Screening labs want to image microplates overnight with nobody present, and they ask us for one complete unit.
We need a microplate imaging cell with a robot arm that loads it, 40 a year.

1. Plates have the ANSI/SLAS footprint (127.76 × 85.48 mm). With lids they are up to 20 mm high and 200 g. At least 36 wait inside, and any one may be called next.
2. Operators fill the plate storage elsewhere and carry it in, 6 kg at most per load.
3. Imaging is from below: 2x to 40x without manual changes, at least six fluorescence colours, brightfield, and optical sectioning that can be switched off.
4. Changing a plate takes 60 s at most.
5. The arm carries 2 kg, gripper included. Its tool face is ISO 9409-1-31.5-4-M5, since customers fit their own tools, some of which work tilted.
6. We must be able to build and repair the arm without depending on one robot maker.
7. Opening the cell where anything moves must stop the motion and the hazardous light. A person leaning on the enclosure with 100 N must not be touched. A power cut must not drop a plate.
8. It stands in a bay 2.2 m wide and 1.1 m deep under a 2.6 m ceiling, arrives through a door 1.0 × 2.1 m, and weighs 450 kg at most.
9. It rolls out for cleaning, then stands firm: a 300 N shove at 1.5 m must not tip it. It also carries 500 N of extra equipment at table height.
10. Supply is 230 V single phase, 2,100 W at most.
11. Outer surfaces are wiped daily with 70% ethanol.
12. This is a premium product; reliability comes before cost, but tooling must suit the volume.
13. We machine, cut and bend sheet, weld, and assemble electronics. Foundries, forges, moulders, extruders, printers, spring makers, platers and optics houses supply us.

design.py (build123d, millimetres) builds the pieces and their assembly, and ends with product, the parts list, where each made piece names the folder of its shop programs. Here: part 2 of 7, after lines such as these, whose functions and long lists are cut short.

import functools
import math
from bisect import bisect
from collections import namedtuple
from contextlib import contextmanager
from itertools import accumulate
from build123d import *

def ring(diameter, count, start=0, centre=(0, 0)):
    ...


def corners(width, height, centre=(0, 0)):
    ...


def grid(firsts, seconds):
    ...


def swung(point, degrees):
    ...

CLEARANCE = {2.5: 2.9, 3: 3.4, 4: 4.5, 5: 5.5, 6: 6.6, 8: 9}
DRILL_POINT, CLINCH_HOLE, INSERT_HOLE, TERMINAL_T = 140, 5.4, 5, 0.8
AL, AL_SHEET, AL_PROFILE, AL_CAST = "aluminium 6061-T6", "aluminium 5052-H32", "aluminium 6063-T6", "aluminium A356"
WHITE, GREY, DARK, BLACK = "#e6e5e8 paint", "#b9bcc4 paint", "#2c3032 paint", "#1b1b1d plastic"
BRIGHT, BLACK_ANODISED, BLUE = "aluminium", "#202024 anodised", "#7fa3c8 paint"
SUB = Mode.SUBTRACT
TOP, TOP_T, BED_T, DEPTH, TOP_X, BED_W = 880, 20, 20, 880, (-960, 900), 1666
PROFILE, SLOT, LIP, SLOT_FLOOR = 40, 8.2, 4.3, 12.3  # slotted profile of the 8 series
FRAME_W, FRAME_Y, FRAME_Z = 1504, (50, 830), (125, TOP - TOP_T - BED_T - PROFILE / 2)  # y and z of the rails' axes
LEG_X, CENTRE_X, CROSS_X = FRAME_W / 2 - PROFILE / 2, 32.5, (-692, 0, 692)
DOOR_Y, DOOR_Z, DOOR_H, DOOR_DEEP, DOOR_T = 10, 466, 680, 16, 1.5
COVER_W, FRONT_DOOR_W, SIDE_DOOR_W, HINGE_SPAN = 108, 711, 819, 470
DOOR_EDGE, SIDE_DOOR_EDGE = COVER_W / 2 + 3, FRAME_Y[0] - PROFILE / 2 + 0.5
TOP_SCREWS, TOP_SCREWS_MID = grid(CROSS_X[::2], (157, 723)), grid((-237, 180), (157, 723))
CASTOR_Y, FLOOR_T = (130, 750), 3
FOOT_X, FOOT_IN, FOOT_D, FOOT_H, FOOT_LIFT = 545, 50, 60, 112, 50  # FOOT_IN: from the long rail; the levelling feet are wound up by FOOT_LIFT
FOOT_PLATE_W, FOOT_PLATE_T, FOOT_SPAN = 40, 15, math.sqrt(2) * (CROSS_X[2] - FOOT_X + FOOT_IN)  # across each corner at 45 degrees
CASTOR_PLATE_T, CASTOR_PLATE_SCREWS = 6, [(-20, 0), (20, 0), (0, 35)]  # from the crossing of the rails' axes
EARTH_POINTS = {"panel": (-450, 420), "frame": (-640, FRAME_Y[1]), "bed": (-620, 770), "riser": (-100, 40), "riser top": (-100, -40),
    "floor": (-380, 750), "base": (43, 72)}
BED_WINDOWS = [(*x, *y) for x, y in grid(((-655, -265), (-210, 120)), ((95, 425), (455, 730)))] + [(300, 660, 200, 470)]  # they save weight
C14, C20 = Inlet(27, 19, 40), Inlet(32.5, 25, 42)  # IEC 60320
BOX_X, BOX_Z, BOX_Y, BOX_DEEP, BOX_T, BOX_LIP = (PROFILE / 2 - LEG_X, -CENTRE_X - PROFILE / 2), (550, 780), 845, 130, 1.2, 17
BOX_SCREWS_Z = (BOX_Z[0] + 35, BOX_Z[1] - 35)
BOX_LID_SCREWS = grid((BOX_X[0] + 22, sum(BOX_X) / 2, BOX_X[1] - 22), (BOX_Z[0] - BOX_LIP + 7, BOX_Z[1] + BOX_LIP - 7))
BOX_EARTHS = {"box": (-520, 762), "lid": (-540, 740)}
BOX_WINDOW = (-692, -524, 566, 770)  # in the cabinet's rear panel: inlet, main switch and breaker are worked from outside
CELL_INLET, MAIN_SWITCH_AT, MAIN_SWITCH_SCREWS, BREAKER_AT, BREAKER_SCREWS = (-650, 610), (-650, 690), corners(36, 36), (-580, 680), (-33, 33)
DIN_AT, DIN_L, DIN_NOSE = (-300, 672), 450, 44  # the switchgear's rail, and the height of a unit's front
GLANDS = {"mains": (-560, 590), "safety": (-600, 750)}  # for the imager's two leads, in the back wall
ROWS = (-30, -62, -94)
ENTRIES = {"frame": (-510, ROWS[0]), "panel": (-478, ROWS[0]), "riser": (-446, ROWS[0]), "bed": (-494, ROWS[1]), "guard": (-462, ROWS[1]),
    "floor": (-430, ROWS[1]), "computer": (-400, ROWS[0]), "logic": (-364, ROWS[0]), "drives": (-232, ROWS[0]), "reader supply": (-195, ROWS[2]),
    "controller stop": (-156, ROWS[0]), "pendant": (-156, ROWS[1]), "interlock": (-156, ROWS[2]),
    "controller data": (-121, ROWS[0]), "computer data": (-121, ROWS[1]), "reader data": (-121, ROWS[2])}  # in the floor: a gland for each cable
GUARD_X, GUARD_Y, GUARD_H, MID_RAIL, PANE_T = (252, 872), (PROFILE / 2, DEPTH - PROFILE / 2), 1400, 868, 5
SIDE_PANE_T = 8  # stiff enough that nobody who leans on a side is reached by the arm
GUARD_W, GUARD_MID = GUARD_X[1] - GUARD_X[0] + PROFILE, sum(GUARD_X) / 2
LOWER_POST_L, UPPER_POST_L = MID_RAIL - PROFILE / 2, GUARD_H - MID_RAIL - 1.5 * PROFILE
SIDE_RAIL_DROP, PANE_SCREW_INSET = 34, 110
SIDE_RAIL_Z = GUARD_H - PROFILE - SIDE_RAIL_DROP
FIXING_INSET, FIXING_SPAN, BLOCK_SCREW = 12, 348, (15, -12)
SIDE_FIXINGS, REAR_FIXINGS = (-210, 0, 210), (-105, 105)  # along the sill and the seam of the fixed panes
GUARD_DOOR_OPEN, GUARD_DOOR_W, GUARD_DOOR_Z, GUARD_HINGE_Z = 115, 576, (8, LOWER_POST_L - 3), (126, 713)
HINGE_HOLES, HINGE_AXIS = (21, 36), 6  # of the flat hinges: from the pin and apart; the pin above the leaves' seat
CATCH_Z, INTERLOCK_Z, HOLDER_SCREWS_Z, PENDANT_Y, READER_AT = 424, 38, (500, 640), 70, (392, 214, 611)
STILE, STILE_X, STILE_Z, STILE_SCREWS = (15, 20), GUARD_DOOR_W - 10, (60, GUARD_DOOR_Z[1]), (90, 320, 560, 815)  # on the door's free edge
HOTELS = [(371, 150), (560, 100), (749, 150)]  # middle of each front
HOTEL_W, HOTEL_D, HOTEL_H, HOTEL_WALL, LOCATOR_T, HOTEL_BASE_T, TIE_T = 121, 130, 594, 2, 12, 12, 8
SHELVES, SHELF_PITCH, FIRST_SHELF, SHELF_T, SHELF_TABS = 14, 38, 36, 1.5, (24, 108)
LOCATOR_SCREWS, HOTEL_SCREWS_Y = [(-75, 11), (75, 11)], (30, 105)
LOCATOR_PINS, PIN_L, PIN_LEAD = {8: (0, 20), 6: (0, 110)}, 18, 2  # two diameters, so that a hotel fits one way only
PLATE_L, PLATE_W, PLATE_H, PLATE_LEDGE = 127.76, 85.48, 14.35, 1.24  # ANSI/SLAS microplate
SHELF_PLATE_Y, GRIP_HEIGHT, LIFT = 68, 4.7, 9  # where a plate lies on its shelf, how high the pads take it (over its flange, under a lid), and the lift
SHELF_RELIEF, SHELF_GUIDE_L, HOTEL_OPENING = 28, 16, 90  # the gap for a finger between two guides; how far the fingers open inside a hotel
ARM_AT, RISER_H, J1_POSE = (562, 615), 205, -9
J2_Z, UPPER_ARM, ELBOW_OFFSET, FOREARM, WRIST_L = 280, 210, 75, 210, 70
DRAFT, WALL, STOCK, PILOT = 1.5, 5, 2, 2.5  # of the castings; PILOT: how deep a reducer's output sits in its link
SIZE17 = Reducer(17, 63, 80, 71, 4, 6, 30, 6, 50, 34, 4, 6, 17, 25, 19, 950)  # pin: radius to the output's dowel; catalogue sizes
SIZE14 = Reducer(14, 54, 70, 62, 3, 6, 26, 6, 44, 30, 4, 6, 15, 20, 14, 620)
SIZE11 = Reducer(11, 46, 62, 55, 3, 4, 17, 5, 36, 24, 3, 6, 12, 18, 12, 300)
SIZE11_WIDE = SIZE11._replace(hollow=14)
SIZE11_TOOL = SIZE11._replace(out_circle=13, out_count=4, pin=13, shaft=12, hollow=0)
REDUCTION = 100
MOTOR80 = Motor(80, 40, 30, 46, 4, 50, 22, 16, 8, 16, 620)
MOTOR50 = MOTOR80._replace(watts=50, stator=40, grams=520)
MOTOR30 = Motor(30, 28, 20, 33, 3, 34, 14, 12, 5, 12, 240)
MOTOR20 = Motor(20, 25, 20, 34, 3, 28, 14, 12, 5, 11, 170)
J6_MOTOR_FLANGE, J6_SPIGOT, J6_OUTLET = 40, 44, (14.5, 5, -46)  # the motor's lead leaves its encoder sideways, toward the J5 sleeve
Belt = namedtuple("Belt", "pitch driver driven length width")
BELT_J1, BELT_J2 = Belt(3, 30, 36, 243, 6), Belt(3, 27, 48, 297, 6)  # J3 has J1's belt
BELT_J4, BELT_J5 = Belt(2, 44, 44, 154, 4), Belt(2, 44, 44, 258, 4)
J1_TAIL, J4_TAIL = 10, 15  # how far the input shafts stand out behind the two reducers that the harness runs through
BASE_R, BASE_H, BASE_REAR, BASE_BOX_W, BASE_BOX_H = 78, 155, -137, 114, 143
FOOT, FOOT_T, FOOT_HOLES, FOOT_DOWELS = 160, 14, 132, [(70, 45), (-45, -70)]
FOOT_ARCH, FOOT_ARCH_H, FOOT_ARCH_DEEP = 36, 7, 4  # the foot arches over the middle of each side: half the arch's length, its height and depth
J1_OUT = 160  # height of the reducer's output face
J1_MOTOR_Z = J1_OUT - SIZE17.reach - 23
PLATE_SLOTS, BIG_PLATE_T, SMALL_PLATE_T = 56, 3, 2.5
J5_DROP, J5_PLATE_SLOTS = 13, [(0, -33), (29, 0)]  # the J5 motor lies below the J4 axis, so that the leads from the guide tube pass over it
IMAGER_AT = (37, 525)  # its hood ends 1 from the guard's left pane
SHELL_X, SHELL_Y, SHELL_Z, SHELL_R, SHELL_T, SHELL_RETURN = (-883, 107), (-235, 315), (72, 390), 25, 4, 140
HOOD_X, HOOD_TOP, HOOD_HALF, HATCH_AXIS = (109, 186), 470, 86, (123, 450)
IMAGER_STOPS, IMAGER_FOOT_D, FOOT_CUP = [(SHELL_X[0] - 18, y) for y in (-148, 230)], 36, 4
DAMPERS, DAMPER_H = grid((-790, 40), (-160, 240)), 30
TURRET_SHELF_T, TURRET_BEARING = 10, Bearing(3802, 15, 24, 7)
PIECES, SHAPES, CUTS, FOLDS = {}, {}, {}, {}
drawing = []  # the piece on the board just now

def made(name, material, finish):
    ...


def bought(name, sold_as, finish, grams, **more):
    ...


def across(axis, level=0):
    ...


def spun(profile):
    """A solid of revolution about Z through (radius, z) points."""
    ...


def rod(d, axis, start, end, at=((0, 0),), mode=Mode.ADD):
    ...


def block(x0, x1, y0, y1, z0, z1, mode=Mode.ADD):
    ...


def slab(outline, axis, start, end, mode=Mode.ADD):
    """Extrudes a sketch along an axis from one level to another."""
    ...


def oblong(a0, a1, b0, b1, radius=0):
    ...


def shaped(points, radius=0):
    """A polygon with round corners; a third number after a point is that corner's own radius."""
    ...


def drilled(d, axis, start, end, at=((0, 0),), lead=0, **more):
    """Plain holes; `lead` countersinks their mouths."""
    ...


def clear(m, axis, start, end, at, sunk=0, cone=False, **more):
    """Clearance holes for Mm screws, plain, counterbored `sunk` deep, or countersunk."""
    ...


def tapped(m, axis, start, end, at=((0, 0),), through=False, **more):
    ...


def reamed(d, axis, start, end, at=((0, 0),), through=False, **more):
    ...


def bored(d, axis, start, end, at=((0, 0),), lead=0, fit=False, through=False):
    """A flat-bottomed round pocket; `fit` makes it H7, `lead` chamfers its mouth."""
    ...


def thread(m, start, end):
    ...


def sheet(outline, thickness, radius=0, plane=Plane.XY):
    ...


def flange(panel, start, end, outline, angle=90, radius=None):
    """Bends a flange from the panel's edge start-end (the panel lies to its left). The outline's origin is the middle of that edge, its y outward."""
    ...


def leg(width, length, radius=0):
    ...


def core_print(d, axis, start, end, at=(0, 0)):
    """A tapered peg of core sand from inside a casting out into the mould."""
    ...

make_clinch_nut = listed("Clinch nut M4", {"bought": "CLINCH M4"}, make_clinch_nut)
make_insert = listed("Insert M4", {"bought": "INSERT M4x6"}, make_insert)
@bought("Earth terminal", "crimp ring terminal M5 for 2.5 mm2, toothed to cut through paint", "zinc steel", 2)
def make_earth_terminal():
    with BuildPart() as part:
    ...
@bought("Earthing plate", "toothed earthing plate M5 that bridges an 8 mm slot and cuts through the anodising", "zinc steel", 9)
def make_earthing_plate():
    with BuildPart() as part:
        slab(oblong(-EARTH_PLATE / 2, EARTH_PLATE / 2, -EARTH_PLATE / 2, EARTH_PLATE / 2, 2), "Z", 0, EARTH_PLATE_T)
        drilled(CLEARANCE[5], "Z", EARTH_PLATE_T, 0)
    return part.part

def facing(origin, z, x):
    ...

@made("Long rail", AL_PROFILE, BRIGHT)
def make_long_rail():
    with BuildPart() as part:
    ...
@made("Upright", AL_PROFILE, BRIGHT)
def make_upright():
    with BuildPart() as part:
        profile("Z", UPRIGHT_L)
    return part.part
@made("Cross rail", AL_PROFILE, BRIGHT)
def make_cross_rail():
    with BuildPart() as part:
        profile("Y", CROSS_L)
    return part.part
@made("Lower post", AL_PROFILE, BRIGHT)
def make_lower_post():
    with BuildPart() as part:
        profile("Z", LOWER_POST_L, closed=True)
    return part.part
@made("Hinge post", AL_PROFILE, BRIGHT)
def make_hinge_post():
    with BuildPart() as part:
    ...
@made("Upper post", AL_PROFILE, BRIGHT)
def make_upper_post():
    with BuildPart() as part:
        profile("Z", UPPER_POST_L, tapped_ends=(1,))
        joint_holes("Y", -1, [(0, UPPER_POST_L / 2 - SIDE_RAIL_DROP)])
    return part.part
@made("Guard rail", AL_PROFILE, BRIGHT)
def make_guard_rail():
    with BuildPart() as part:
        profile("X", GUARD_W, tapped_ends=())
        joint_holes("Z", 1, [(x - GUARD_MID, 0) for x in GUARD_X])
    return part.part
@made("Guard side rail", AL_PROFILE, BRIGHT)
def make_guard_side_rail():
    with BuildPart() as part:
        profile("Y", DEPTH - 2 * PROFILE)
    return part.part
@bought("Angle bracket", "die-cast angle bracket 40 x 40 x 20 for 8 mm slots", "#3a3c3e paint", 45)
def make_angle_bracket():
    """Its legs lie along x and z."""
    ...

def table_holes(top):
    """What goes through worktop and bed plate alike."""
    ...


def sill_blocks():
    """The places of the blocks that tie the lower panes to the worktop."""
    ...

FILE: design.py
def fixture_points():
    return [(x + a, y + b) for x, y in HOTELS for a, b in LOCATOR_SCREWS], [(ARM_AT[0] + x, ARM_AT[1] + y) for x, y in RISER_BOLTS]


@made("Bed plate", AL, BRIGHT)
def make_bed_plate():
    small, large = fixture_points()
    with BuildPart() as part:
        with BuildSketch() as outline:
            add(oblong(-BED_W / 2, BED_W / 2, 5, DEPTH - 5, 3))
            add([oblong(*window, 30) for window in BED_WINDOWS], mode=SUB)
        sheet(outline.sketch, BED_T)
        table_holes(BED_T)
        drilled(CLEARANCE[6], "Z", BED_T, 0, TOP_SCREWS)
        clear(8, "Z", 0, BED_T, [(GUARD_X[0], y) for y in GUARD_Y])
        tapped(6, "Z", BED_T, 0, small + TOP_SCREWS_MID, through=True)
        tapped(8, "Z", BED_T, 0, large, through=True)
        tapped(5, "Z", BED_T, 0, [EARTH_POINTS["bed"]], through=True)
    return part.part


@made("Worktop", "phenolic laminate", "#222524 plastic")
def make_worktop():
    small, large = fixture_points()
    with BuildPart() as part:
        slab(oblong(*TOP_X, 0, DEPTH, 3), "Z", 0, TOP_T)
        table_holes(TOP_T)
        clear(6, "Z", TOP_T, 0, TOP_SCREWS, cone=True, tag="frame")
        clear(6, "Z", TOP_T, 0, TOP_SCREWS_MID, cone=True, tag="bed")
        drilled(CLEARANCE[6], "Z", TOP_T, 0, small)
        tapped(5, "Z", TOP_T, 0, [tuple((p * Pos(BLOCK_SCREW[0], 0, BLOCK_SCREW[1])).position)[:2] for p in sill_blocks()], through=True)
        tapped(6, "Z", TOP_T, 0, [(IMAGER_AT[0] + x, IMAGER_AT[1] + y) for x, y in IMAGER_STOPS], through=True)
        # The imager's feet stand in these cups, which keep its carrier where the arm was taught
        bored(IMAGER_FOOT_D + 0.1, "Z", TOP_T, TOP_T - FOOT_CUP, [(IMAGER_AT[0] + x, IMAGER_AT[1] + y) for x, y in DAMPERS], lead=1)
        drilled(CLEARANCE[8], "Z", TOP_T, 0, large + [(GUARD_X[0], y) for y in GUARD_Y])
        clear(8, "Z", 0, TOP_T, [(GUARD_X[1], y) for y in GUARD_Y], tag="posts", behind=True)
    return part.part


def door(width, lock_x):
    """A tray with its face on z = 0; x runs from the hinged edge."""
    edge = 2 * DOOR_T
    x0, x1, y = edge, width - edge, DOOR_H / 2 - edge
    with BuildPart() as part:
        face = sheet(oblong(x0, x1, -y, y), DOOR_T, DOOR_T)
        for start, end in (((x0, -y), (x1, -y)), ((x1, y), (x0, y)), ((x1, -y), (x1, y)), ((x0, y), (x0, -y))):
            flange(face, start, end, leg(math.dist(start, end), DOOR_DEEP - edge))
        clear(4, "Z", DOOR_T, 0, [(14, s * HINGE_SPAN / 2 + d) for s in (-1, 1) for d in (-17, 17)])
        drilled(16, "Z", DOOR_T, 0, [(lock_x, 0)])
    return part.part


@made("Front door", "steel DC01", WHITE)
def make_front_door():
    return door(FRONT_DOOR_W, LEG_X - DOOR_EDGE)


@made("Side door", "steel DC01", WHITE)
def make_side_door():
    return door(SIDE_DOOR_W, FRAME_Y[1] - SIDE_DOOR_EDGE)


@made("Centre cover", "steel DC01", WHITE)
def make_centre_cover():
    """Its sides reach back along the two centre uprights, under the hinges' blades."""
    x, y = COVER_W / 2 - 2 * DOOR_T, DOOR_H / 2
    side = shaped([(-y, 0), (y, 0), (y, 13), (y - 24, 13), (y - 24, 50), (24 - y, 50), (24 - y, 13), (-y, 13)])
    with BuildPart() as part:
        face = sheet(oblong(-x, x, -y, y), DOOR_T, DOOR_T)
        for s in (-1, 1):
            flange(face, (s * x, -s * y), (s * x, s * y), side)
            drilled(CLEARANCE[5], "X", s * COVER_W / 2, s * (COVER_W / 2 - DOOR_T), [(d * HINGE_SPAN / 2, FRAME_Y[0] - DOOR_Y) for d in (-1, 1)])
    return part.part


@made("Floor panel", AL_SHEET, WHITE)
def make_floor_panel():
    with BuildPart() as part:
        x, front, rear = LEG_X - PROFILE / 2 - 1, FRAME_Y[0] + 28, FRAME_Y[1] - 28
        tray = sheet(oblong(-x, x, front, rear), FLOOR_T, FLOOR_T)
        for start, end in (((-x, front), (x, front)), ((x, rear), (-x, rear))):
            flange(tray, start, end, leg(2 * x, 18, 4))
        clear(5, "Z", FLOOR_T, 0, grid(CROSS_X[::2], (200, 680)))
        clear(5, "Z", 0, FLOOR_T, [EARTH_POINTS["floor"]], tag="earth")
        drilled(19, "Z", FLOOR_T, 0, grid((-FOOT_X, FOOT_X), (FRAME_Y[0] + FOOT_IN, FRAME_Y[1] - FOOT_IN)))  # for the stems of the wound-up feet
    return part.part


@made("Cabinet rear panel", AL_SHEET, WHITE)
def make_cabinet_rear_panel():
    """Only a cover, screwed to all four uprights. Drawn as seen from inside, with its outer face at y = DOOR_T."""
    with BuildPart() as part:
        with BuildSketch() as outline:
            add(oblong(-FRAME_W / 2, FRAME_W / 2, DOOR_Z - DOOR_H / 2, DOOR_Z + DOOR_H / 2, 3))
            add(oblong(*BOX_WINDOW, 8), mode=SUB)
            with Locations((400, 680), (-400, 280)), GridLocations(130, 16, 3, 5):
                SlotOverall(110, 6, mode=SUB)
        sheet(outline.sketch, DOOR_T, plane=across("Y", DOOR_T))
        clear(5, "Y", DOOR_T, 0, grid((-LEG_X, -CENTRE_X, CENTRE_X, LEG_X), (DOOR_Z - 280, DOOR_Z, DOOR_Z + 280)))
        clear(5, "Y", DOOR_T, 0, [EARTH_POINTS["panel"]], tag="earth")
    return part.part


DOOR_HINGE, DOOR_LOCK = "screw-on door hinge 54 long, opens 110 degrees", "snap-in quarter-turn lock with hammer cam for an 8 mm slot"
DOOR_PIN = (2.5, -6)  # x and z of the hinge pin in a door's frame


@bought("Door hinge blade", DOOR_HINGE, BLACK, 30)
def make_door_hinge_blade():
    with BuildPart() as part:
        rod(11, "Y", -9, 9, [DOOR_PIN])
        rod(5, "Y", -26, 26, [DOOR_PIN])
        block(-3, -0.5, -9, 9, DOOR_PIN[1], 50)
        clear(5, "X", -0.5, -3, [(0, 40)], tag="front")
        clear(5, "X", -3, -0.5, [(0, 40)], tag="side")
    return part.part


@bought("Door hinge leaf", DOOR_HINGE, BLACK, 30)
def make_door_hinge_leaf():
    with BuildPart() as part:
        rod(11, "Y", -27, 27, [DOOR_PIN])
        slab(oblong(DOOR_PIN[0], 21, -27, 27, 3), "Z", -8, 0)
        block(-4, 8.5, -9.1, 9.1, -12, 0, SUB)
        rod(5.1, "Y", -26.1, 26.1, [DOOR_PIN], SUB)
        tapped(4, "Z", 0, -6.5, [(14, -17), (14, 17)])
    return part.part


@bought("Lock body", DOOR_LOCK, BLACK, 18)
def make_lock_body():
    with BuildPart() as part:
        add(spun(((3.05, -6), (10, -6), (11.5, -4), (11.5, 0), (7.9, 0), (7.9, DOOR_T + 0.1), (8.4, DOOR_T + 0.1), (7.5, 6), (7.5, 14), (3.05, 14))))
    return part.part


@bought("Lock cam", DOOR_LOCK, BLACK, 14)
def make_lock_cam():
    lip = FRAME_Y[0] - PROFILE / 2 - DOOR_Y + LIP + 0.1
    with BuildPart() as part:
        add(spun(((0, -18), (7, -18), (8, -16), (8, -6.1), (3, -6.1), (3, 14.1), (4, 14.1), (4, 16), (3, 16), (3, lip), (0, lip))))
        slab(oblong(-6.5, 6.5, -3, 3, 2), "Z", lip, lip + 3)
    return part.part


@made("Castor plate", "mild steel S235", DARK)
def make_castor_plate():
    """Ties a cross rail to the long rail, so that the castor cannot twist it; y runs along the cross rail"""
    stem = CASTOR_Y[0] - FRAME_Y[0]
    half = [(55, -18), (55, 20), (32, stem + 32)]
    with BuildPart() as part:
        sheet(shaped(half + [(-x, y) for x, y in half[::-1]], 8), CASTOR_PLATE_T)
        clear(8, "Z", 0, CASTOR_PLATE_T, CASTOR_PLATE_SCREWS)
        drilled(CLEARANCE[8], "Z", CASTOR_PLATE_T, 0, [(0, stem)])
    return part.part


@bought("Castor", "swivel castor 75, polyamide wheel, 200 kg, with brake, stem M8", "#33373f paint", 520,
    threads=[thread(8, [0, 0, 0], [0, 0, CASTOR_PLATE_T + 11])])
def make_castor():
    high = FRAME_Z[0] - PROFILE / 2 - CASTOR_PLATE_T
    with BuildPart() as part:
        rod(8, "Z", 0, CASTOR_PLATE_T + 11)
        rod(58, "Z", 0, -18)
        for y in (-21, 18):
            slab(shaped([(-22, -17), (26, -17), (44, 27 - high), (20, 27 - high)], 4), "Y", y, y + 3)
        block(-20, 24, -21, 21, -21, -17)
        rod(10, "Y", -23, 23, [(30, 37.5 - high)])
        with BuildPart() as wheel:
            rod(75, "Y", -15, 15, [(30, 37.5 - high)])
            fillet(wheel.edges().filter_by(GeomType.CIRCLE), 5)
    return part.part


@made("Foot plate", "mild steel S235", DARK)
def make_foot_plate():
    """Bridges a corner from under the long rail to under the cross rail; its origin is the foot's axis"""
    ends = (-math.sqrt(2) * FOOT_IN, FOOT_SPAN - math.sqrt(2) * FOOT_IN)
    with BuildPart() as part:
        sheet(oblong(ends[0] - 16, ends[1] + 16, -FOOT_PLATE_W / 2, FOOT_PLATE_W / 2, 15), FOOT_PLATE_T)
        clear(8, "Z", 0, FOOT_PLATE_T, [(x, 0) for x in ends])
        tapped(16, "Z", 0, FOOT_PLATE_T, through=True)
    return part.part


@bought("Levelling foot", f"machine levelling foot {FOOT_D}, stem M16 x 1.5, {FOOT_H} high, 1000 kg", "#dedede plastic", 260,
    threads=[thread(16, [0, 0, 28], [0, 0, FOOT_H])])
def make_levelling_foot():
    with BuildPart() as part:
        add(spun(((0, 0), (FOOT_D / 2, 0), (FOOT_D / 2, 6), (13, 20), (8, 20), (8, FOOT_H - 1), (7, FOOT_H), (0, FOOT_H))))
        slab(shaped(ring(17 / math.cos(math.pi / 6), 6)), "Z", 20, 28)
    return part.part


@bought("Cable gland", "GLAND M16", BLACK, 9)
def make_cable_gland():
    with BuildPart() as part:
        add(spun(((4, -8), (8, -8), (8, 3.5), (7.6, 3.5), (7.6, 5.5), (10.6, 5.5), (10.6, 19), (10, 20), (7.6, 25), (4, 25))))
        slab(shaped(ring(19 / math.cos(math.pi / 6), 6)), "Z", 0, 3.5)
        rod(8, "Z", 0, 3.5, mode=SUB)
    return part.part


# ======== Electrics in the cabinet


def cased_unit(width, depth, height):
    """A steel case on four feet, with a vented front at -y."""
    with BuildPart() as part:
        slab(oblong(-width / 2, width / 2, -depth / 2, depth / 2, 6), "Z", 8, height)
        rod(24, "Z", 0, 8, corners(width - 50, depth - 50))
        for k in range(8):
            block(20 - width / 2, 0, -depth / 2, 2 - depth / 2, 30 + 12 * k, 35 + 12 * k, SUB)
        rod(18, "Y", -depth / 2 - 6, -depth / 2, [(width / 4, height - 40)])
    return part.part


make_arm_controller = bought("Arm controller", "six-axis servo controller 230 V 1 kVA, separate control and drive feeds, brake outputs, safety inputs, "
    "terminals for a contact in the tool motor's 24 V feed",
    "#8d9096 paint", 18000)(lambda: cased_unit(440, 425, 156))
make_computer = bought("Computer", "workstation computer 230 V 400 W", "#222226 paint", 12000)(lambda: cased_unit(180, 430, 400))


@made("Switch box", "steel DC01", GREY)
def make_switch_box():
    """A tray whose side walls are screwed to the uprights; roof and floor end in lips for the lid."""
    edge, length = 2 * BOX_T, BOX_X[1] - BOX_X[0] - 4 * BOX_T
    (x0, x1), (z0, z1) = ((low + edge, high - edge) for low, high in (BOX_X, BOX_Z))
    with BuildPart() as part:
        with BuildSketch() as outline:
            add(oblong(x0, x1, z0, z1))
            with Locations(CELL_INLET):
                RectangleRounded(C20.width + 0.6, C20.height + 0.6, 2, mode=SUB)
            with Locations(BREAKER_AT):
                RectangleRounded(BREAKER.width + 1, DIN_NOSE + 1, 0.5, mode=SUB)
        back = sheet(outline.sketch, BOX_T, BOX_T, across("Y", BOX_T))
        for start, end in (((x0, z0), (x1, z0)), ((x1, z1), (x0, z1))):
            wall = flange(back, start, end, leg(length, BOX_DEEP - BOX_T - edge))
            flange(wall, (length / 2, BOX_DEEP - BOX_T - edge), (-length / 2, BOX_DEEP - BOX_T - edge), leg(length, BOX_LIP - BOX_T, 3), -90)
        for start, end in (((x1, z0), (x1, z1)), ((x0, z1), (x0, z0))):
            flange(back, start, end, leg(z1 - z0, BOX_DEEP - BOX_T))
        for x, inward in zip(BOX_X, (1, -1)):
            clear(5, "X", x + inward * BOX_T, x, [(FRAME_Y[1] - BOX_Y, z) for z in BOX_SCREWS_Z])
        clear(4, "Y", BOX_T, 0, [(DIN_AT[0] + s * (DIN_L / 2 - 12), DIN_AT[1]) for s in (-1, 1)], tag="rail")
        clear(3, "Y", BOX_T, 0, [(CELL_INLET[0] + s * C20.screws / 2, CELL_INLET[1]) for s in (-1, 1)], tag="inlet")
        clear(4, "Y", BOX_T, 0, [(BREAKER_AT[0] + x, BREAKER_AT[1]) for x in BREAKER_SCREWS], tag="breaker")
        drilled(CLEARANCE[4], "Y", BOX_T, 0, [(MAIN_SWITCH_AT[0] + x, MAIN_SWITCH_AT[1] + z) for x, z in MAIN_SWITCH_SCREWS])
        drilled(10, "Y", BOX_T, 0, [MAIN_SWITCH_AT])
        clear(5, "Y", BOX_T, 0, [BOX_EARTHS["box"]], tag="earth")
        drilled(16.5, "Y", BOX_T, 0, list(GLANDS.values()))
        drilled(16.5, "Z", BOX_Z[0], BOX_Z[0] + BOX_T, list(ENTRIES.values()))
        drilled(CLINCH_HOLE, "Y", -BOX_DEEP, BOX_T - BOX_DEEP, BOX_LID_SCREWS)
    return part.part


@made("Switch box lid", "steel DC01", GREY)
def make_switch_box_lid():
    """It comes off only with a key for its six screws."""
    with BuildPart() as part:
        sheet(oblong(*BOX_X, BOX_Z[0] - BOX_LIP, BOX_Z[1] + BOX_LIP, 3), BOX_T, plane=across("Y", -BOX_DEEP))
        clear(4, "Y", -BOX_DEEP - BOX_T, -BOX_DEEP, BOX_LID_SCREWS)
        clear(5, "Y", -BOX_DEEP - BOX_T, -BOX_DEEP, [BOX_EARTHS["lid"]], tag="earth")
    return part.part


def top_hat(length):
    """EN 60715, 35 x 7.5."""
    half = [(12.5, -1), (12.5, -7.5), (17.5, -7.5), (17.5, -6.5), (13.5, -6.5), (13.5, 0)]
    slab(shaped([(y, z) for z, y in half] + [(y, -z) for z, y in half[::-1]]), "X", -length / 2, length / 2)


@bought("Top-hat rail", f"top-hat rail EN 60715 35 x 7.5, {DIN_L} long", "zinc steel", 150)
def make_top_hat_rail():
    with BuildPart() as part:
        top_hat(DIN_L)
        drilled(CLEARANCE[4], "Y", 0, -1, [(s * (DIN_L / 2 - 12), 0) for s in (-1, 1)])
    return part.part


RailUnit = namedtuple("RailUnit", "make width height depth ways")


def rail_unit(name, sold_as, finish, grams, width, height, depth, columns, rows=ROWS[:1]):
    """Its roof and its floor each have a grid of ways; one cable goes into each."""
    ways = [(width * (k + 0.5) / columns, y) for y in rows for k in range(columns)]

    @bought(name, sold_as + ", clips on a 35 mm rail", finish, grams)
    def make():
        half = [(-4, height / 2), (18 - depth, height / 2), (18 - depth, DIN_NOSE / 2), (-depth, DIN_NOSE / 2)]
        with BuildPart() as part:
            slab(shaped(half + [(y, -z) for y, z in half[::-1]]), "X", 0, width)
            block(0, width, -7.5, -6.5, -17.5, 17.5, SUB)
            block(0, width, -6.5, -4, -16.8, 16.8, SUB)
            for s in (-1, 1):
                rod(9, "Z", s * height / 2, s * (height / 2 - 1), ways, SUB)
            if make.piece == "Breaker":
                block(4, width - 4, -depth - 7, -depth, 2, 9)  # its toggle
        return part.part

    return RailUnit(make, width, height, depth, ways)


TERMINALS = "terminal blocks 2.5 mm2 24 A for L, N and PE, one conductor a point"
BREAKER = rail_unit("Breaker", "two-pole circuit breaker C16 230 V with 30 mA residual-current trip", "#d8d8d4 plastic", 240, 36, 86, 76, 1)
CONTACTOR = rail_unit("Contactor", "safety contactor 230 V 12 A, coil 24 V 3 W", "#55585c plastic", 300, 45, 70, 82, 1, (-24, -52))
SWITCHGEAR = [
    rail_unit("Earth bar", "brass earth bar, 12 screw terminals to 16 mm2, one conductor a point", "brass", 110, 70, 48, 58, 6),
    rail_unit("Mains terminals", f"{TERMINALS}, 8 bridged ways of each", "#9a9da2 plastic", 130, 72, 60, 58, 4),
    CONTACTOR,
    CONTACTOR,
    rail_unit("Drive terminals", f"{TERMINALS}, feed-through", "#9a9da2 plastic", 35, 18, 60, 66, 1, (ROWS[0], -42)),
    rail_unit("Cell supply", "power supply 230 V to 24 V 5 A with three pairs of output terminals", "aluminium", 600, 40, 124, 120, 1, ROWS),
    rail_unit("Safety relay", "two-channel safety relay 24 V with manual reset and four 8 A safety contacts", "#e2c21c plastic", 210, 23, 100, 120,
        1, (ROWS[0], -46, *ROWS[1:])),
    rail_unit("Network switch", "Ethernet switch, 5 ports, 24 V 3 W", "#2f5d46 plastic", 250, 30, 100, 90, 1, (-24, -44, -64)),
]


@bought("Breaker frame", "flush-mounting frame with a 35 mm rail for two modules", "#9a9da2 plastic", 40)
def make_breaker_frame():
    """Holds the breaker's front through the wall, with its terminals behind it."""
    wall = 17.5 - BREAKER.depth
    with BuildPart() as part:
        top_hat(2 * BREAKER_SCREWS[1] + 10)
        for x in BREAKER_SCREWS:
            block(x - 5, x + 5, wall, 0, -12.5, 12.5)
        tapped(4, "Y", wall, wall + 10, [(x, 0) for x in BREAKER_SCREWS])
    return part.part


MAIN_SWITCH = "two-pole main switch 230 V 20 A for panel mounting, lockable when off"


@bought("Main switch", MAIN_SWITCH, BLACK, 110)
def make_main_switch():
    """Behind the wall, with z inward."""
    with BuildPart() as part:
        slab(oblong(-24, 24, -24, 24, 4), "Z", 0, 50)
        tapped(4, "Z", 0, 10, MAIN_SWITCH_SCREWS)
    return part.part

@bought("Main switch handle", MAIN_SWITCH, "#d8281c plastic", 30)
def make_main_switch_handle():
    """In front of the wall, with z outward."""
    with BuildPart() as part:
        slab(oblong(-24, 24, -24, 24, 4), "Z", 0, 3)
        rod(9, "Z", -BOX_T, 0)
        rod(34, "Z", 3, 10)
        slab(oblong(-5, 5, -17, 17, 4), "Z", 10, 26)
        clear(4, "Z", 3, 0, MAIN_SWITCH_SCREWS)
    return part.part


def mains_inlet(size):
    x, y, pitch = size.width / 2, size.height / 2, size.screws / 2
    with BuildPart() as part:
        slab(oblong(-pitch - 5, pitch + 5, -y - 2.5, y + 2.5, 4), "Z", 0, 4)
        slab(oblong(-x, x, -y, y, 2), "Z", -1.5, 36)
        slab(oblong(1.5 - x, x - 1.5, 1.5 - y, y - 1.5, 2), "Z", -1.5, 14, SUB)
        tapped(3, "Z", 0, 4, [(-pitch, 0), (pitch, 0)], through=True)
    return part.part


make_cell_inlet = bought("Cell inlet", "IEC 60320 C20 mains inlet 250 V 16 A with filter and earth tag", BLACK, 70)(lambda: mains_inlet(C20))
make_mains_inlet = bought("Mains inlet", "IEC 60320 C14 inlet 250 V 10 A with filter, 6.3 A fuse and earth tag", BLACK, 45)(lambda: mains_inlet(C14))


@bought("Mains plug", "IEC 60320 C13 connector, angled, moulded on its cord with a strain relief", "black rubber", 30)
def make_mains_plug():
    """In its inlet's frame; the cord leaves toward -x."""
    with BuildPart() as part:
        slab(oblong(-12.2, 12.2, -8.2, 8.2, 2.2), "Z", -1.5, 14)
        slab(oblong(-16, 16, -11, 11, 4), "Z", -20, -5)
        slab(oblong(-11, 11, -7, 7, 2), "Z", -5, -1.5)
        rod(11, "X", -40, -16, [(0, -12.5)])
    return part.part


# ======== Guard: panes lie in their own x-y, y up

LOWER_PANE, UPPER_PANE = (2, MID_RAIL - 1), (MID_RAIL + 1, GUARD_H)
TINT, SMOKE = "clear", "#2a302f plastic"


def pane(width, levels, thickness=PANE_T):
    slab(oblong(-width / 2, width / 2, *levels, 2), "Z", 0, thickness)
    clear(5, "Z", thickness, 0, corners(width - PROFILE, levels[1] - levels[0] - 2 * PANE_SCREW_INSET, (0, sum(levels) / 2)))


def wall_pane(width, levels, fixings, thickness=SIDE_PANE_T):
    """Screwed to the posts, and a lower one to blocks on the worktop. Washers in the notches clamp both panes to the rail behind their seam."""
    pane(width, levels, thickness)
    rod(8, "Z", 0, thickness, [(x, MID_RAIL) for x in fixings], SUB)
    if levels is LOWER_PANE:
        clear(5, "Z", thickness, 0, [(s * (width - PROFILE) / 2, sum(levels) / 2) for s in (-1, 1)])
        clear(5, "Z", thickness, 0, [(x, FIXING_INSET) for x in fixings], tag="sill")


@made("Left lower pane", "PC", TINT)
def make_left_lower_pane():
    """Its x points to the front. The carrier comes through the window."""
    middle = DEPTH / 2 - IMAGER_AT[1]
    with BuildPart() as part:
        wall_pane(DEPTH, LOWER_PANE, SIDE_FIXINGS)
        slab(oblong(middle - 80, middle + 80, SHELL_Z[1] + 2, HOOD_TOP - 4, 6), "Z", 0, SIDE_PANE_T, SUB)
        drilled(CLEARANCE[5], "Z", SIDE_PANE_T, 0, [(DEPTH / 2 - GUARD_Y[0], z) for z in HOLDER_SCREWS_Z])
    return part.part


@made("Right lower pane", "PC", TINT)
def make_right_lower_pane():
    with BuildPart() as part:
        wall_pane(DEPTH, LOWER_PANE, SIDE_FIXINGS)
    return part.part


@made("Rear lower pane", "PC", TINT)
def make_rear_lower_pane():
    with BuildPart() as part:
        wall_pane(GUARD_W, LOWER_PANE, REAR_FIXINGS, PANE_T)
    return part.part


@made("Side upper pane", "PC", TINT)
def make_side_upper_pane():
    with BuildPart() as part:
        wall_pane(DEPTH, UPPER_PANE, SIDE_FIXINGS)
        clear(5, "Z", SIDE_PANE_T, 0, [(x, SIDE_RAIL_Z) for x in SIDE_FIXINGS])
    return part.part


@made("Rear upper pane", "PC", TINT)
def make_rear_upper_pane():
    with BuildPart() as part:
        wall_pane(GUARD_W, UPPER_PANE, REAR_FIXINGS, PANE_T)
        clear(5, "Z", PANE_T, 0, [(x, GUARD_H - PROFILE / 2) for x in REAR_FIXINGS])
    return part.part


@made("Roof pane", "PC", SMOKE)
def make_roof_pane():
    with BuildPart() as part:
        pane(GUARD_W, (PROFILE + 1, DEPTH - PROFILE - 1))
    return part.part


def front_fixings():
    """x, y and turn of the four blocks behind the front pane, from the pane's middle."""
    side, top = GUARD_W / 2 - PROFILE - FIXING_INSET, UPPER_POST_L / 2 - FIXING_INSET
    return [(-FIXING_SPAN / 2, top, 0), (FIXING_SPAN / 2, top, 0), (-side, 0, 90), (side, 0, -90)]


@made("Front pane", "PC", SMOKE)
def make_front_pane():
    x, y = GUARD_W / 2 - PROFILE - 1, UPPER_POST_L / 2 - 1
    with BuildPart() as part:
        slab(oblong(-x, x, -y, y, 2), "Z", -PANE_T, 0)
        drilled(CLEARANCE[5], "Z", 0, -PANE_T, [p[:2] for p in front_fixings()])
    return part.part


@bought("Pane block", "pane fixing block for 8 mm slots", "#3a3c3e plastic", 16)
def make_pane_block():
    with BuildPart() as part:
        slab(oblong(-10, 26, -10, FIXING_INSET, 2), "Z", -24, 0)
        tapped(5, "Z", 0, -12)
        clear(5, "Y", -10, FIXING_INSET, [BLOCK_SCREW], sunk=12)
    return part.part


@bought("Cover washer", "cover washer 25 for M5", "stainless steel", 7)
def make_cover_washer():
    with BuildPart() as part:
        add(spun(((0, 0), (12, 0), (12, 1), (10, 2), (0, 2))))
        clear(5, "Z", 2, 0, [(0, 0)])
    return part.part


DOOR_HANDLE_AT = (GUARD_DOOR_W - 45, CATCH_Z)


@made("Guard door", "PC", TINT)
def make_guard_door():
    """x runs from the hinges' pin, y downward; its outer face is z = 0."""
    with BuildPart() as part:
        slab(oblong(1, GUARD_DOOR_W + 1, -GUARD_DOOR_Z[1], -GUARD_DOOR_Z[0], 2), "Z", -PANE_T, 0)
        drilled(CLEARANCE[5], "Z", 0, -PANE_T, [(HINGE_HOLES[0], s * HINGE_HOLES[1] / 2 - z) for z in GUARD_HINGE_Z for s in (-1, 1)])
        clear(5, "Z", -PANE_T, 0, [(DOOR_HANDLE_AT[0], s * 48 - DOOR_HANDLE_AT[1]) for s in (-1, 1)], behind=True)
        clear(4, "Z", -PANE_T, 0, [(GUARD_DOOR_W - 28 + s * 16, -INTERLOCK_Z) for s in (-1, 1)], tag="actuator", behind=True)
        clear(4, "Z", -PANE_T, 0, [(STILE_X, -z) for z in STILE_SCREWS], tag="stile", behind=True)
    return part.part


@made("Door stile", AL_PROFILE, BRIGHT)
def make_door_stile():
    """Keeps the free edge straight: a pull at any height parts the catch and opens the interlock"""
    with BuildPart() as part:
        block(-STILE[0] / 2, STILE[0] / 2, -STILE_Z[1], -STILE_Z[0], 0, STILE[1])
        tapped(4, "Z", 0, 10, [(0, -z) for z in STILE_SCREWS])
    return part.part


def flat_hinge(name, sold_as):
    """Two leaves on z = 0 with the pin along y; the one at +x moves."""
    holes = [(HINGE_HOLES[0], s * HINGE_HOLES[1] / 2) for s in (-1, 1)]

    def leaf(side):
        with BuildPart() as part:
            slab(oblong(*sorted((side * 1, side * 29)), -32, 32, 3), "Z", 0, HINGE_AXIS)
            rod(2 * HINGE_AXIS, "Y", -32, 32, [(0, HINGE_AXIS)])
            for y0, y1 in [(-12.1, 12.1)] if side > 0 else [(-32, -12), (12, 32)]:
                block(-HINGE_AXIS - 0.3, HINGE_AXIS + 0.3, y0, y1, 0, 2 * HINGE_AXIS, SUB)
            rod(5.1 if side > 0 else 5, "Y", -31, 31, [(0, HINGE_AXIS)], SUB if side > 0 else Mode.ADD)
            clear(5, "Z", HINGE_AXIS, 0, [(side * x, y) for x, y in holes], cone=True)
        return part.part

    return bought(f"{name} fixed leaf", sold_as, BLACK, 40)(lambda: leaf(-1)), bought(f"{name} moving leaf", sold_as, BLACK, 40)(lambda: leaf(1))


GUARD_HINGE = flat_hinge("Guard hinge", "flat hinge 58 x 64 for 8 mm slots")


@bought("Door handle", "bow handle 96, M5", BLACK, 30)
def make_door_handle():
    with BuildPart() as part:
        slab(shaped([(-56, 0, 0), (-56, 36, 16), (56, 36, 16), (56, 0, 0), (40, 0, 0), (40, 26, 8), (-40, 26, 8), (-40, 0, 0)]), "X", -8, 8)
        tapped(5, "Z", 0, 10, [(0, -48), (0, 48)])
    return part.part


@bought("Door catch", "magnetic catch 40 N", "#f0f0f0 plastic", 22)
def make_door_catch():
    with BuildPart() as part:
        slab(oblong(-14, 12, -28, 28, 4), "X", 0, 14)
        clear(5, "X", 14, 0, [(0, 0)], sunk=4)
    return part.part


@bought("Catch plate", "self-adhesive strike plate for the magnetic catch", "zinc steel", 4)
def make_catch_plate():
    with BuildPart() as part:
        block(-5.5, 5.5, -22, 22, -1, 0)
    return part.part


@bought("Door interlock", "coded magnetic safety switch, 2 NC, 24 V, closes within 12 mm", "#e0283c plastic", 70)
def make_door_interlock():
    with BuildPart() as part:
        slab(oblong(0, 60, -22, 22, 4), "Y", -11, 11)
        rod(16, "Z", -34, -22, [(15, 0), (41, 0)])  # the caps of its two spare cable entries
        clear(5, "X", 60, 0, [(0, 0)], sunk=40)
    return part.part


@bought("Interlock actuator", "coded magnet for the safety switch", "#e0283c plastic", 30)
def make_interlock_actuator():
    with BuildPart() as part:
        slab(oblong(-24, 24, -13, 13, 3), "Z", 0, 12)
        tapped(4, "Z", 0, 8, [(-16, 0), (16, 0)])
    return part.part


@made("Pendant holder", "steel DC01", DARK)
def make_pendant_holder():
    """On the left pane: x points to the front from the pendant's middle, y up; the pendant stands on the fork and hooks over the lip."""
    fork = [(35, 0, 0), (35, 48), (13, 48), (13, 12, 6)]
    lip = [(35, 0, 0), (35, 28), (23, 28), (23, 13.5, 1)]  # an ear on each side keeps the hook from sliding off
    with BuildPart() as part:
        back = sheet(shaped([(-35, 434, 0), (35, 434, 0), (35, 470), (PENDANT_Y - 6, 470), (PENDANT_Y - 6, 660), (35, 660), (35, 678, 0),
            (-35, 678, 0)], 5), 2, 2)
        flange(back, (-35, 434), (35, 434), shaped(fork + [(-p[0], *p[1:]) for p in fork[::-1]], 4))
        shelf = flange(back, (35, 678), (-35, 678), leg(70, 7))
        flange(shelf, (35, 7), (-35, 7), shaped(lip + [(-p[0], *p[1:]) for p in lip[::-1]], 4), -90)
        clear(5, "Z", 2, 0, [(PENDANT_Y - GUARD_Y[0], z) for z in HOLDER_SCREWS_Z])
    return part.part


PENDANT = "teach pendant 24 V with display, keys, reset button, teach switch, enabling switch and a key-release emergency stop button, 2 NC"
RESET_AT = (0, 585, 63)
STOP_Y, KEY_EYE, KEY_RING = 656, 20, 9  # the stop button's height; from the lock to the eye of its key; the ring's radius


@bought("Pendant", PENDANT, BLACK, 420)
def make_pendant():
    """In its holder's frame."""
    rows = [(432, 36, 19, 53), (500, 38, 19, 56), (570, 40, 21, 59), (600, 43, 15, 64), (694, 43, 15, 69)]  # y, half width, back, front
    with BuildPart() as part:
        loft([across("Y", y) * oblong(-half, half, back, front, 10) for y, half, back, front in rows], ruled=True)
        slab(shaped([(688, 3), (688, 12.5), (698, 12.5), (698, 15), (690, 15), (690, 40), (700, 40), (711, 18), (711, 3)]), "X", -22, 22)
        block(-15, 15, 446, 466, 2, 22)
        add(spun(((0, 0), (12, 0), (7, 64), (0, 64))).moved(facing((0, 432, 30), "-Y", "+X")))
        with BuildSketch(Plane.XY.offset(55)):
            with Locations((0, 530)), GridLocations(16, 16, 4, 5):
                RectangleRounded(11, 11, 2)
        extrude(amount=5)
        slab(oblong(-30, 30, 604, 630, 2), "Z", 62.5, 70, SUB)
        rod(30, "Z", 60, 73, [(0, STOP_Y)])
        rod(18, "Z", 58, RESET_AT[2], [RESET_AT[:2]])
    return part.part


@bought("Reset button", PENDANT, "#2456b0 plastic", 3)
def make_reset_button():
    with BuildPart() as part:
        add(spun(((0, 0), (7, 0), (7, 2), (6, 3), (0, 3))))
    return part.part


@bought("Stop button", PENDANT, "#d8281c plastic", 20)
def make_stop_button():
    with BuildPart() as part:
        add(spun(((0, 0), (20, 0), (21, 3), (21, 11), (17, 16), (0, 16))))
    return part.part


@bought("Stop key", PENDANT, "steel", 6)
def make_stop_key():
    with BuildPart() as part:
        slab(shaped([(-4, 0, 0), (4, 0, 0), (4, 7, 0), (11, 10), (11, 26), (-11, 26), (-11, 10), (-4, 7, 0)], 4), "X", -1, 1)
        rod(6, "X", -1, 1, [(0, KEY_EYE)], SUB)
    return part.part


@bought("Spare key", PENDANT, "steel", 7)
def make_spare_key():
    """With the ring by which it hangs in the other key's eye; the origin is the middle of that eye."""
    centre = -2.3 - KEY_RING
    eye = centre - KEY_RING - 2.6
    half = [(eye + 6, 11, 4), (eye - 10, 11, 4), (eye - 13, 3.5, 0), (eye - 30, 3.5, 1)]
    with BuildPart() as part:
        slab(shaped([*half, (eye - 33, 0, 0), *((y, -z, r) for y, z, r in half[::-1])]), "X", -1, 1)
        rod(6, "X", -1, 1, [(eye, 0)], SUB)
        with Locations((0, centre)):
            Torus(KEY_RING, 0.6)
    return part.part


@bought("Pendant plug", "circular connector M23, 19 poles, panel socket with mated angled plug", "zinc steel", 150,
    threads=[thread(22, [0, 0, -30], [0, 0, -48])])
def make_pendant_plug():
    with BuildPart() as part:
        add(spun(((0, -48), (10.5, -48), (11, -47.5), (11, 0), (15, 0), (15, 4), (13, 4), (13, 38), (9, 44), (0, 44))))
        rod(24, "X", -32, 0, [(0, 28)])
        rod(12, "Z", 30, 52, [(12, 0)])
    return part.part


@made("Reader bracket", AL_SHEET, BRIGHT)
def make_reader_bracket():
    """From the rear face of the left front post, over the left hotel."""
    x, y = READER_AT[0] - GUARD_X[0], READER_AT[1] - PROFILE
    with BuildPart() as part:
        arm = sheet(shaped([(-18, 6, 0), (18, 6, 0), (18, y - 22, 15), (x + 34, y - 22), (x + 34, y + 22), (-18, y + 22)], 4), 3, 3)
        flange(arm, (-18, 6), (18, 6), leg(36, 50, 4))
        clear(5, "Y", 3, 0, [(0, 20), (0, 44)])
        clear(4, "Z", 0, 3, [(x - 20, y), (x + 20, y)], tag="reader")
    return part.part


READER = "laser barcode reader 24 V 4 W with swivel plug"


@bought("Barcode reader", READER, "#1f6f9c paint", 230)
def make_barcode_reader():
    with BuildPart() as part:
        slab(oblong(-40, 33, 0, 56, 5), "Y", -19, 19)
        block(-41, -24, -20, 20, 22, 57, SUB)
        slab(oblong(-18, 26, 12, 44, 3), "Y", 17.5, 19, SUB)
        tapped(4, "Z", 0, 7, [(-20, 0), (20, 0)])
    return part.part


@bought("Reader plug", READER, BLACK, 20)
def make_reader_plug():
    with BuildPart() as part:
        slab(oblong(-46, -24, 22, 55, 3), "Y", -16, 16)
        rod(11, "X", -58, -44, [(0, 36)])
    return part.part


# ======== Hotels: origin on the worktop under the middle of the front

INNER_W = HOTEL_W - 2 * HOTEL_WALL
SHELF_LEVELS = [FIRST_SHELF + k * SHELF_PITCH for k in range(SHELVES)]


@made("Hotel locator", AL, BRIGHT)
def make_hotel_locator():
    half = [(24, -18), (24, -4), (93, -4), (93, 26), (62, 26), (62, HOTEL_D + 4)]
    with BuildPart() as part:
        sheet(shaped(half + [(-x, y) for x, y in half[::-1]], 6), LOCATOR_T)
        clear(6, "Z", LOCATOR_T, 0, LOCATOR_SCREWS)
        for d, point in LOCATOR_PINS.items():
            reamed(d - 0.02, "Z", LOCATOR_T, 0, [point], through=True)
    return part.part


def hotel_plate(thickness):
    slab(oblong(-INNER_W / 2, INNER_W / 2, 6, HOTEL_D), "Z", 0, thickness)
    for side in (-1, 1):
        tapped(4, "X", side * INNER_W / 2, side * (INNER_W / 2 - 9), [(y, thickness / 2) for y in HOTEL_SCREWS_Y])


@made("Hotel base", AL, BRIGHT)
def make_hotel_base():
    with BuildPart() as part:
        hotel_plate(HOTEL_BASE_T)
        for d, point in LOCATOR_PINS.items():
            drilled(d + 0.1, "Z", 0, HOTEL_BASE_T, [point], lead=PIN_LEAD)
    return part.part


@made("Hotel tie", AL, BRIGHT)
def make_hotel_tie():
    with BuildPart() as part:
        hotel_plate(TIE_T)
    return part.part


def hotel_wall(side):
    """Its front edge turns outward and ends in an ear to lift the hotel by. Drawn with its inner face on x = 0."""
    low, high, root, t = LOCATOR_T, HOTEL_H, 85, HOTEL_WALL
    half = (high - root) / 2
    wing = [(-half, 0), (half, 0), (half, 29), (half - 4, 29), (half - 32, 18), (-half, 18)]
    with BuildPart() as part:
        with BuildSketch() as outline:
            add(oblong(*sorted((side * 2 * t, side * HOTEL_D)), low, high))
            with Locations(*[(side * y, z - SHELF_T / 2 + 0.1) for y in SHELF_TABS for z in SHELF_LEVELS]):
                Rectangle(10.2, SHELF_T + 0.2, mode=SUB)
        wall = sheet(outline.sketch, t, t, Plane((0, 0, 0), (0, side, 0), (side, 0, 0)))
        ends = [(side * 2 * t, high), (side * 2 * t, root)][::side]
        flange(wall, *ends, shaped([(side * x, y) for x, y in wing]))
        clear(4, "X", side * t, 0, grid(HOTEL_SCREWS_Y, (low + HOTEL_BASE_T / 2, high - TIE_T / 2)))
    return part.part


@made("Hotel left wall", AL_SHEET, BRIGHT)
def make_hotel_left_wall():
    return hotel_wall(-1)


@made("Hotel right wall", AL_SHEET, BRIGHT)
def make_hotel_right_wall():
    return hotel_wall(1)


@made("Shelf", AL_SHEET, BRIGHT)
def make_shelf():
    """Tabs hold it in the walls; lips at both ends and four side guides place the plate. The fingers take it between the guides."""
    edge, guide_x, front = INNER_W / 2 - 0.1, PLATE_W / 2 + 0.3, SHELF_PLATE_Y - PLATE_L / 2
    tabs = [p for y in SHELF_TABS for p in ((edge, y - 5), (edge + 3.5, y - 5), (edge + 3.5, y + 5), (edge, y + 5))]
    rear = front + PLATE_L + 0.3
    half = [(edge, front), *tabs, (edge, rear), (26, rear), (12, rear - 26)]
    with BuildPart() as part:
        with BuildSketch() as outline:
            add(shaped(half + [(-x, y) for x, y in half[::-1]]))
            with Locations((guide_x + 10, SHELF_PLATE_Y), (-guide_x - 10, SHELF_PLATE_Y)):
                Rectangle(20, SHELF_RELIEF + 2 * SHELF_GUIDE_L + 4, mode=SUB)
        deck = sheet(outline.sketch, SHELF_T, SHELF_T)
        for s in (-1, 1):
            for y in (SHELF_PLATE_Y + k * (SHELF_RELIEF + SHELF_GUIDE_L) / 2 for k in (-1, 1)):
                flange(deck, (s * guide_x, y - s * SHELF_GUIDE_L / 2), (s * guide_x, y + s * SHELF_GUIDE_L / 2), leg(SHELF_GUIDE_L, 4))
            flange(deck, (s * 39 + 11, rear), (s * 39 - 11, rear), leg(22, 4))
        flange(deck, (-36, front), (36, front), leg(72, 4))
    return part.part


# ======== Arm: bought drive parts. z = 0 is a reducer's output face, and a motor's mounting face.


def reducer(label, size, tail):
    """Housing, output and input of a strain-wave unit; the input shaft stands `tail` out behind it."""
    sold_as = f"strain wave reducer size {size.size}, {REDUCTION}:1, with crossed roller bearing, seals and a dowel in its output"
    sold_as += f", input shaft {size.shaft} x {tail}" if tail else ", with spigot, motor pilot and Oldham coupling for a motor shaft"
    r, back, face = size.out / 2, -size.reach - size.plate, -0.45 * size.reach - 1.5

    @bought(f"{label} reducer housing", sold_as, "blackened steel", 0.55 * size.grams)
    def housing():
        with BuildPart() as part:
            inside = [(size.shaft / 2 + 0.05, back), (size.shaft / 2 + 0.05, -size.reach - 1), (r + 0.05, -size.reach - 1), (r + 0.05, -8.05),
                (r + 2.55, -8.05), (r + 2.55, -5.45), (r + 0.05, -5.45), (r + 0.05, -4)]
            add(spun((*inside, (size.body / 2 - 0.5, -4), (size.body / 2, -4.5), (size.body / 2, -size.reach), (size.flange / 2, -size.reach),
                (size.flange / 2, back))))
            clear(size.screw, "Z", back, -size.reach, bolt_ring(size), tag="rear")
            CUTS[drawing[-1]] += [{**c, "at": c["at"] + (0, 0, size.plate), "way": -c["way"], "tag": "front"} for c in CUTS[drawing[-1]]]
            if not tail:
                r0, r1, tip = J6_MOTOR_FLANGE / 2 + 0.3, J6_SPIGOT / 2, back - PILOT
                add(spun(((r0, tip), (r1 - 0.3, tip), (r1, tip + 0.3), (r1, back), (r0, back))))  # h6: it centres the tool axis in the wrist
                bored(MOTOR20.pilot + 0.01, "Z", back, back + 2.2, lead=0.3, fit=True)
                tapped(MOTOR20.screw, "Z", back, -size.reach - 1, ring(MOTOR20.circle, 2, 90), through=True)
        return part.part

    @bought(f"{label} flexspline", sold_as, "steel", 0.3 * size.grams)
    def output():
        with BuildPart() as part:
            rim = [(r - 0.5, 0), (r, -0.5), (r, -5.5), (r + 2.5, -5.5), (r + 2.5, -8), (r, -8), (r, -size.reach)]
            add(spun(((size.hollow / 2, 0), *rim, (r - 1, -size.reach), (r - 1, face), (size.hollow / 2, face))))
            tapped(size.out_screw, "Z", 0, -8, ring(size.out_circle, size.out_count))
            pin = size.out_screw / 2 - 0.005
            add(spun(((0, 0), (pin, 0), (pin, 3.6), (pin - 0.4, 4), (0, 4))).moved(Pos(0, size.pin)))
        return part.part

    @bought(f"{label} wave generator", sold_as, "steel", 0.15 * size.grams)
    def wave():
        with BuildPart() as part:
            rod(size.shaft, "Z", face - 0.5, back - tail if tail else back + PILOT)
            rod(size.out - 2.1, "Z", face - 2, -size.reach)
            rod(size.hollow or MOTOR20.shaft + 0.02, "Z", 0, back - tail, mode=SUB)
            if tail:
                block(size.shaft / 2 - 0.5, size.shaft, -10, 10, back - tail, back - 0.5, SUB)
            else:
                block(MOTOR20.shaft / 2 - 0.5, MOTOR20.shaft / 2 + 0.5, -2, 2, back + PILOT, face - 0.5)
        return part.part

    return size, tail, housing, output, wave


def bolt_ring(size, turn=0, centre=(0, 0)):
    return ring(size.circle, size.count, turn + (45 if size.count == 4 else 0), centre)


def servo(size):
    """Stator, rotor, brake and encoder of an AC servo motor."""
    label, sold_as = f"Servo {size.watts} W", f"AC servo motor {size.watts} W 200 V with 24 V spring brake and absolute encoder"
    sold_as += ", on a flying lead" * (size is MOTOR20)
    brake_end, half = -size.stator - size.brake, size.side / 2

    @bought(f"{label} stator", sold_as, "#232326 paint", 0.5 * size.grams)
    def stator():
        with BuildPart() as part:
            if size is MOTOR20:
                rod(size.side, "Z", 0, -size.stator)
                rod(J6_MOTOR_FLANGE, "Z", 0, -3)
                clear(size.screw, "Z", -3, 0, ring(size.circle, 2, 90))
            else:
                block(-half, half, -half, half, -size.stator, 0)
                chamfer(part.edges().filter_by(Axis.Z), 0.06 * size.side)
                tapped(size.screw, "Z", 0, -8, ring(size.circle, 2, 45))
            rod(size.pilot, "Z", 0, 2)
            rod(0.5 * size.side + 0.4, "Z", -5.9, -size.stator + 3.9, mode=SUB)
            rod(size.shaft + 0.06, "Z", 2, -size.stator, mode=SUB)
        return part.part

    @bought(f"{label} rotor", sold_as, "steel", 0.2 * size.grams)
    def rotor():
        with BuildPart() as part:
            rod(size.shaft, "Z", size.shaft_l, brake_end - 4)
            rod(0.5 * size.side, "Z", -6, -size.stator + 4)
            block(size.shaft / 2 - 0.5, size.shaft, -5, 5, 2.2 if size is MOTOR20 else 4, size.shaft_l, SUB)
        return part.part

    @bought(f"{label} brake", sold_as, "zinc steel", 0.22 * size.grams)
    def brake():
        with BuildPart() as part:
            rod(size.side - 2, "Z", -size.stator, brake_end)
            rod(size.shaft + 0.2, "Z", -size.stator, brake_end, mode=SUB)
        return part.part

    @bought(f"{label} encoder", sold_as, "#a32020 plastic", 0.08 * size.grams)
    def encoder():
        with BuildPart() as part:
            rod(size.side - 3, "Z", brake_end, brake_end - size.encoder)
            chamfer(part.edges().sort_by(Axis.Z)[0], 1.5)
            rod(size.shaft + 0.2, "Z", brake_end, brake_end - 5, mode=SUB)
            if size is MOTOR20:
                x, y, z = J6_OUTLET
                slab(shaped([(8, -y, 0), (x + 3.5, -y), (x + 3.5, y), (8, y, 0)], 1.5), "Z", z - 3.5, z + 3.5)
            else:
                socket = [(-6, -3), (6, -3), (6, 1.5), (4.5, 3), (-6, 3)]  # the cut corner keys the plug
                slab(shaped(socket), "Z", brake_end - size.encoder, brake_end - size.encoder + 4, SUB)
        return part.part

    return size, stator, rotor, brake, encoder


def tip_radius(belt, teeth):
    return teeth * belt.pitch / (2 * math.pi) - 0.127 * belt.pitch


def pulley_width(belt):
    return 1.25 * belt.width + 1.5


def centres(belt):
    """Distance of the two pulleys that a belt of stock length gives."""
    free, step_d = belt.length - (belt.driver + belt.driven) * belt.pitch / 2, (belt.driven - belt.driver) * belt.pitch / math.pi
    return (free + math.sqrt(free**2 - 2 * step_d**2)) / 4


@functools.cache
def pulley(pitch, width, teeth, bore):
    belt = Belt(pitch, teeth, teeth, 0, width)
    r, wide = tip_radius(belt, teeth), pulley_width(belt)

    @bought(f"Pulley {teeth}T bore {bore}", f"timing pulley {pitch}M, {teeth} teeth, bore {bore}, flanged", BRIGHT,
        round(0.0085 * (r * r - bore * bore / 4) * wide))
    def make():
        with BuildPart() as part:
            with BuildSketch():
                Circle(r)
                with PolarLocations(r - 0.08 * pitch, teeth):
                    Circle(0.3 * pitch, mode=SUB)
            extrude(amount=wide)
            rod(2 * r + pitch + 0.5, "Z", 0, 0.8)
            rod(2 * r + pitch + 0.5, "Z", wide - 0.8, wide)
            rod(bore + 0.02, "Z", 0, wide, mode=SUB)
            rod(3, "X", 0, r + 1, [(0, wide / 2)], SUB)
            tapped(3, "X", r - 0.4 * pitch, bore / 2, [(0, wide / 2)], through=True)
        return part.part

    return make


def hull(r0, r1, distance):
    """The outline round a circle at the origin and a second one further along x."""
    lean = math.asin((r0 - r1) / distance)
    side = [(x + r * math.sin(lean), r * math.cos(lean)) for x, r in ((0, r0), (distance, r1))]
    other = [(x, -y) for x, y in side]
    with BuildSketch(mode=Mode.PRIVATE) as sketch:
        with BuildLine():
            Line(*other)
            ThreePointArc(other[1], (distance + r1, 0), side[1])
            Line(side[1], side[0])
            ThreePointArc(side[0], (-r0, 0), other[0])
        make_face()
    return sketch.sketch


@functools.cache
def timing_belt(belt):
    @bought(f"Belt {belt.length}", f"timing belt {belt.length}-{belt.pitch}M-{belt.width}", "black rubber", 5)
    def make():  # its teeth are left off
        big, small, back = tip_radius(belt, belt.driven), tip_radius(belt, belt.driver), 0.4 * belt.pitch
        with BuildPart() as part:
            slab(hull(big + back, small + back, centres(belt)), "Z", -belt.width / 2, belt.width / 2)
            slab(hull(big, small, centres(belt)), "Z", -belt.width / 2, belt.width / 2, SUB)
        return part.part

    return make


@functools.cache
def ball_bearing(size):
    sold_as, wall = "BEARING 6805" if size.number == 6805 else f"ball bearing {size.number}-2RS C3, {size.bore} x {size.outside} x {size.width}", 1.9
    if size is TURRET_BEARING:
        sold_as = f"double-row angular contact ball bearing {size.number}-2RS, {size.bore} x {size.outside} x {size.width}"

    def race(inside, outside):
        with BuildPart() as part:
            rod(outside, "Z", 0, size.width)
            rod(inside, "Z", 0, size.width, mode=SUB)
        return part.part

    inner = bought(f"Bearing {size.number} inner ring", sold_as, "steel", 0.3 * size.bore)(lambda: race(size.bore, size.bore + 2 * wall))
    outer = bought(f"Bearing {size.number} outer ring", sold_as, "steel", 0.5 * size.bore)(lambda: race(size.bore + 2 * wall + 0.1, size.outside))
    return inner, outer


UNIT17, UNIT14 = reducer("Size 17", SIZE17, J1_TAIL), reducer("Size 14", SIZE14, 10)
UNIT_J4, UNIT_J5, UNIT_J6 = reducer("J4", SIZE11_WIDE, J4_TAIL), reducer("J5", SIZE11, 7), reducer("J6", SIZE11_TOOL, 0)

SERVO80, SERVO50, SERVO30, SERVO20 = servo(MOTOR80), servo(MOTOR50), servo(MOTOR30), servo(MOTOR20)
J2_MOTOR_Z, J3_MOTOR_Z = centres(BELT_J2), UPPER_ARM - centres(BELT_J1)
J5_LEAN = math.degrees(math.asin(J5_DROP / centres(BELT_J5)))
J5_MOTOR_X = swung((-centres(BELT_J5), 0), J5_LEAN)[0]
ALONG_Z = Plane((0, 0, 0), (0, 0, 1), (0, 1, 0))  # a loft up the link, parted at y = 0
ALONG_X = Plane((0, 0, 0), (1, 0, 0), (0, 1, 0))  # a loft along the link, parted at y = 0


# ======== Arm: castings. Each is a pattern less its sand core, and then machined.


@functools.cache
def base_casting():
    lean, ledge = math.tan(math.radians(DRAFT)), -centres(BELT_J1)
    with BuildPart() as pattern:
        with BuildSketch(Plane.XZ) as tower:
            Polygon((0, -STOCK), (BASE_R, -STOCK), (BASE_R - BASE_H * lean, BASE_H + STOCK), (0, BASE_H + STOCK), align=None)
            fillet(tower.vertices().group_by(Axis.Y)[-1].sort_by(Axis.X)[-1], 10)
        revolve(axis=Axis.Z)
        with BuildPart(mode=Mode.PRIVATE) as box:
            extrude(across("Z", -STOCK) * oblong(BASE_REAR - 5.5, 0, -BASE_BOX_W / 2, BASE_BOX_W / 2, 14), BASE_BOX_H + STOCK, taper=DRAFT)
            fillet(box.edges().group_by(Axis.Z)[-1], 8)
        add(box.part)
        extrude(across("Z", -STOCK) * oblong(-FOOT / 2, FOOT / 2, -FOOT / 2, FOOT / 2, 14), FOOT_T + 2 * STOCK, taper=DRAFT)
        arch = oblong(-FOOT_ARCH - 6, FOOT_ARCH + 6, 0.5 - FOOT / 2, FOOT / 2 - 0.5, 4)
        extrude(across("Z", -STOCK) * arch, FOOT_T + FOOT_ARCH_H + 2 * STOCK, taper=DRAFT)
    with BuildPart() as core:
        inner = BASE_R - WALL
        add(spun(((0, -25), (inner - 2, -25), (inner, -STOCK), (inner - 146 * lean, 140), (inner - 10, 147), (0, 147))))
        room = across("Z", -STOCK) * oblong(BASE_REAR + 7, 0, WALL - BASE_BOX_W / 2, BASE_BOX_W / 2 - WALL, 12)
        extrude(room, BASE_BOX_H - WALL + STOCK, taper=DRAFT)
        extrude(room, 22, dir=(0, 0, -1), taper=5)
        rod(SIZE17.flange + 8, "Z", J1_OUT - SIZE17.reach - STOCK, BASE_H, mode=SUB)
        for side in (-1, 1):
            slab(oblong(ledge - 6, ledge + 6, side * 42 - 20, side * 42 + 20, 5), "Z", J1_MOTOR_Z + BIG_PLATE_T - STOCK, BASE_H, SUB)
        core_print(SIZE17.body - 5, "Z", 120, BASE_H + 20)
    return pattern.part, core.part
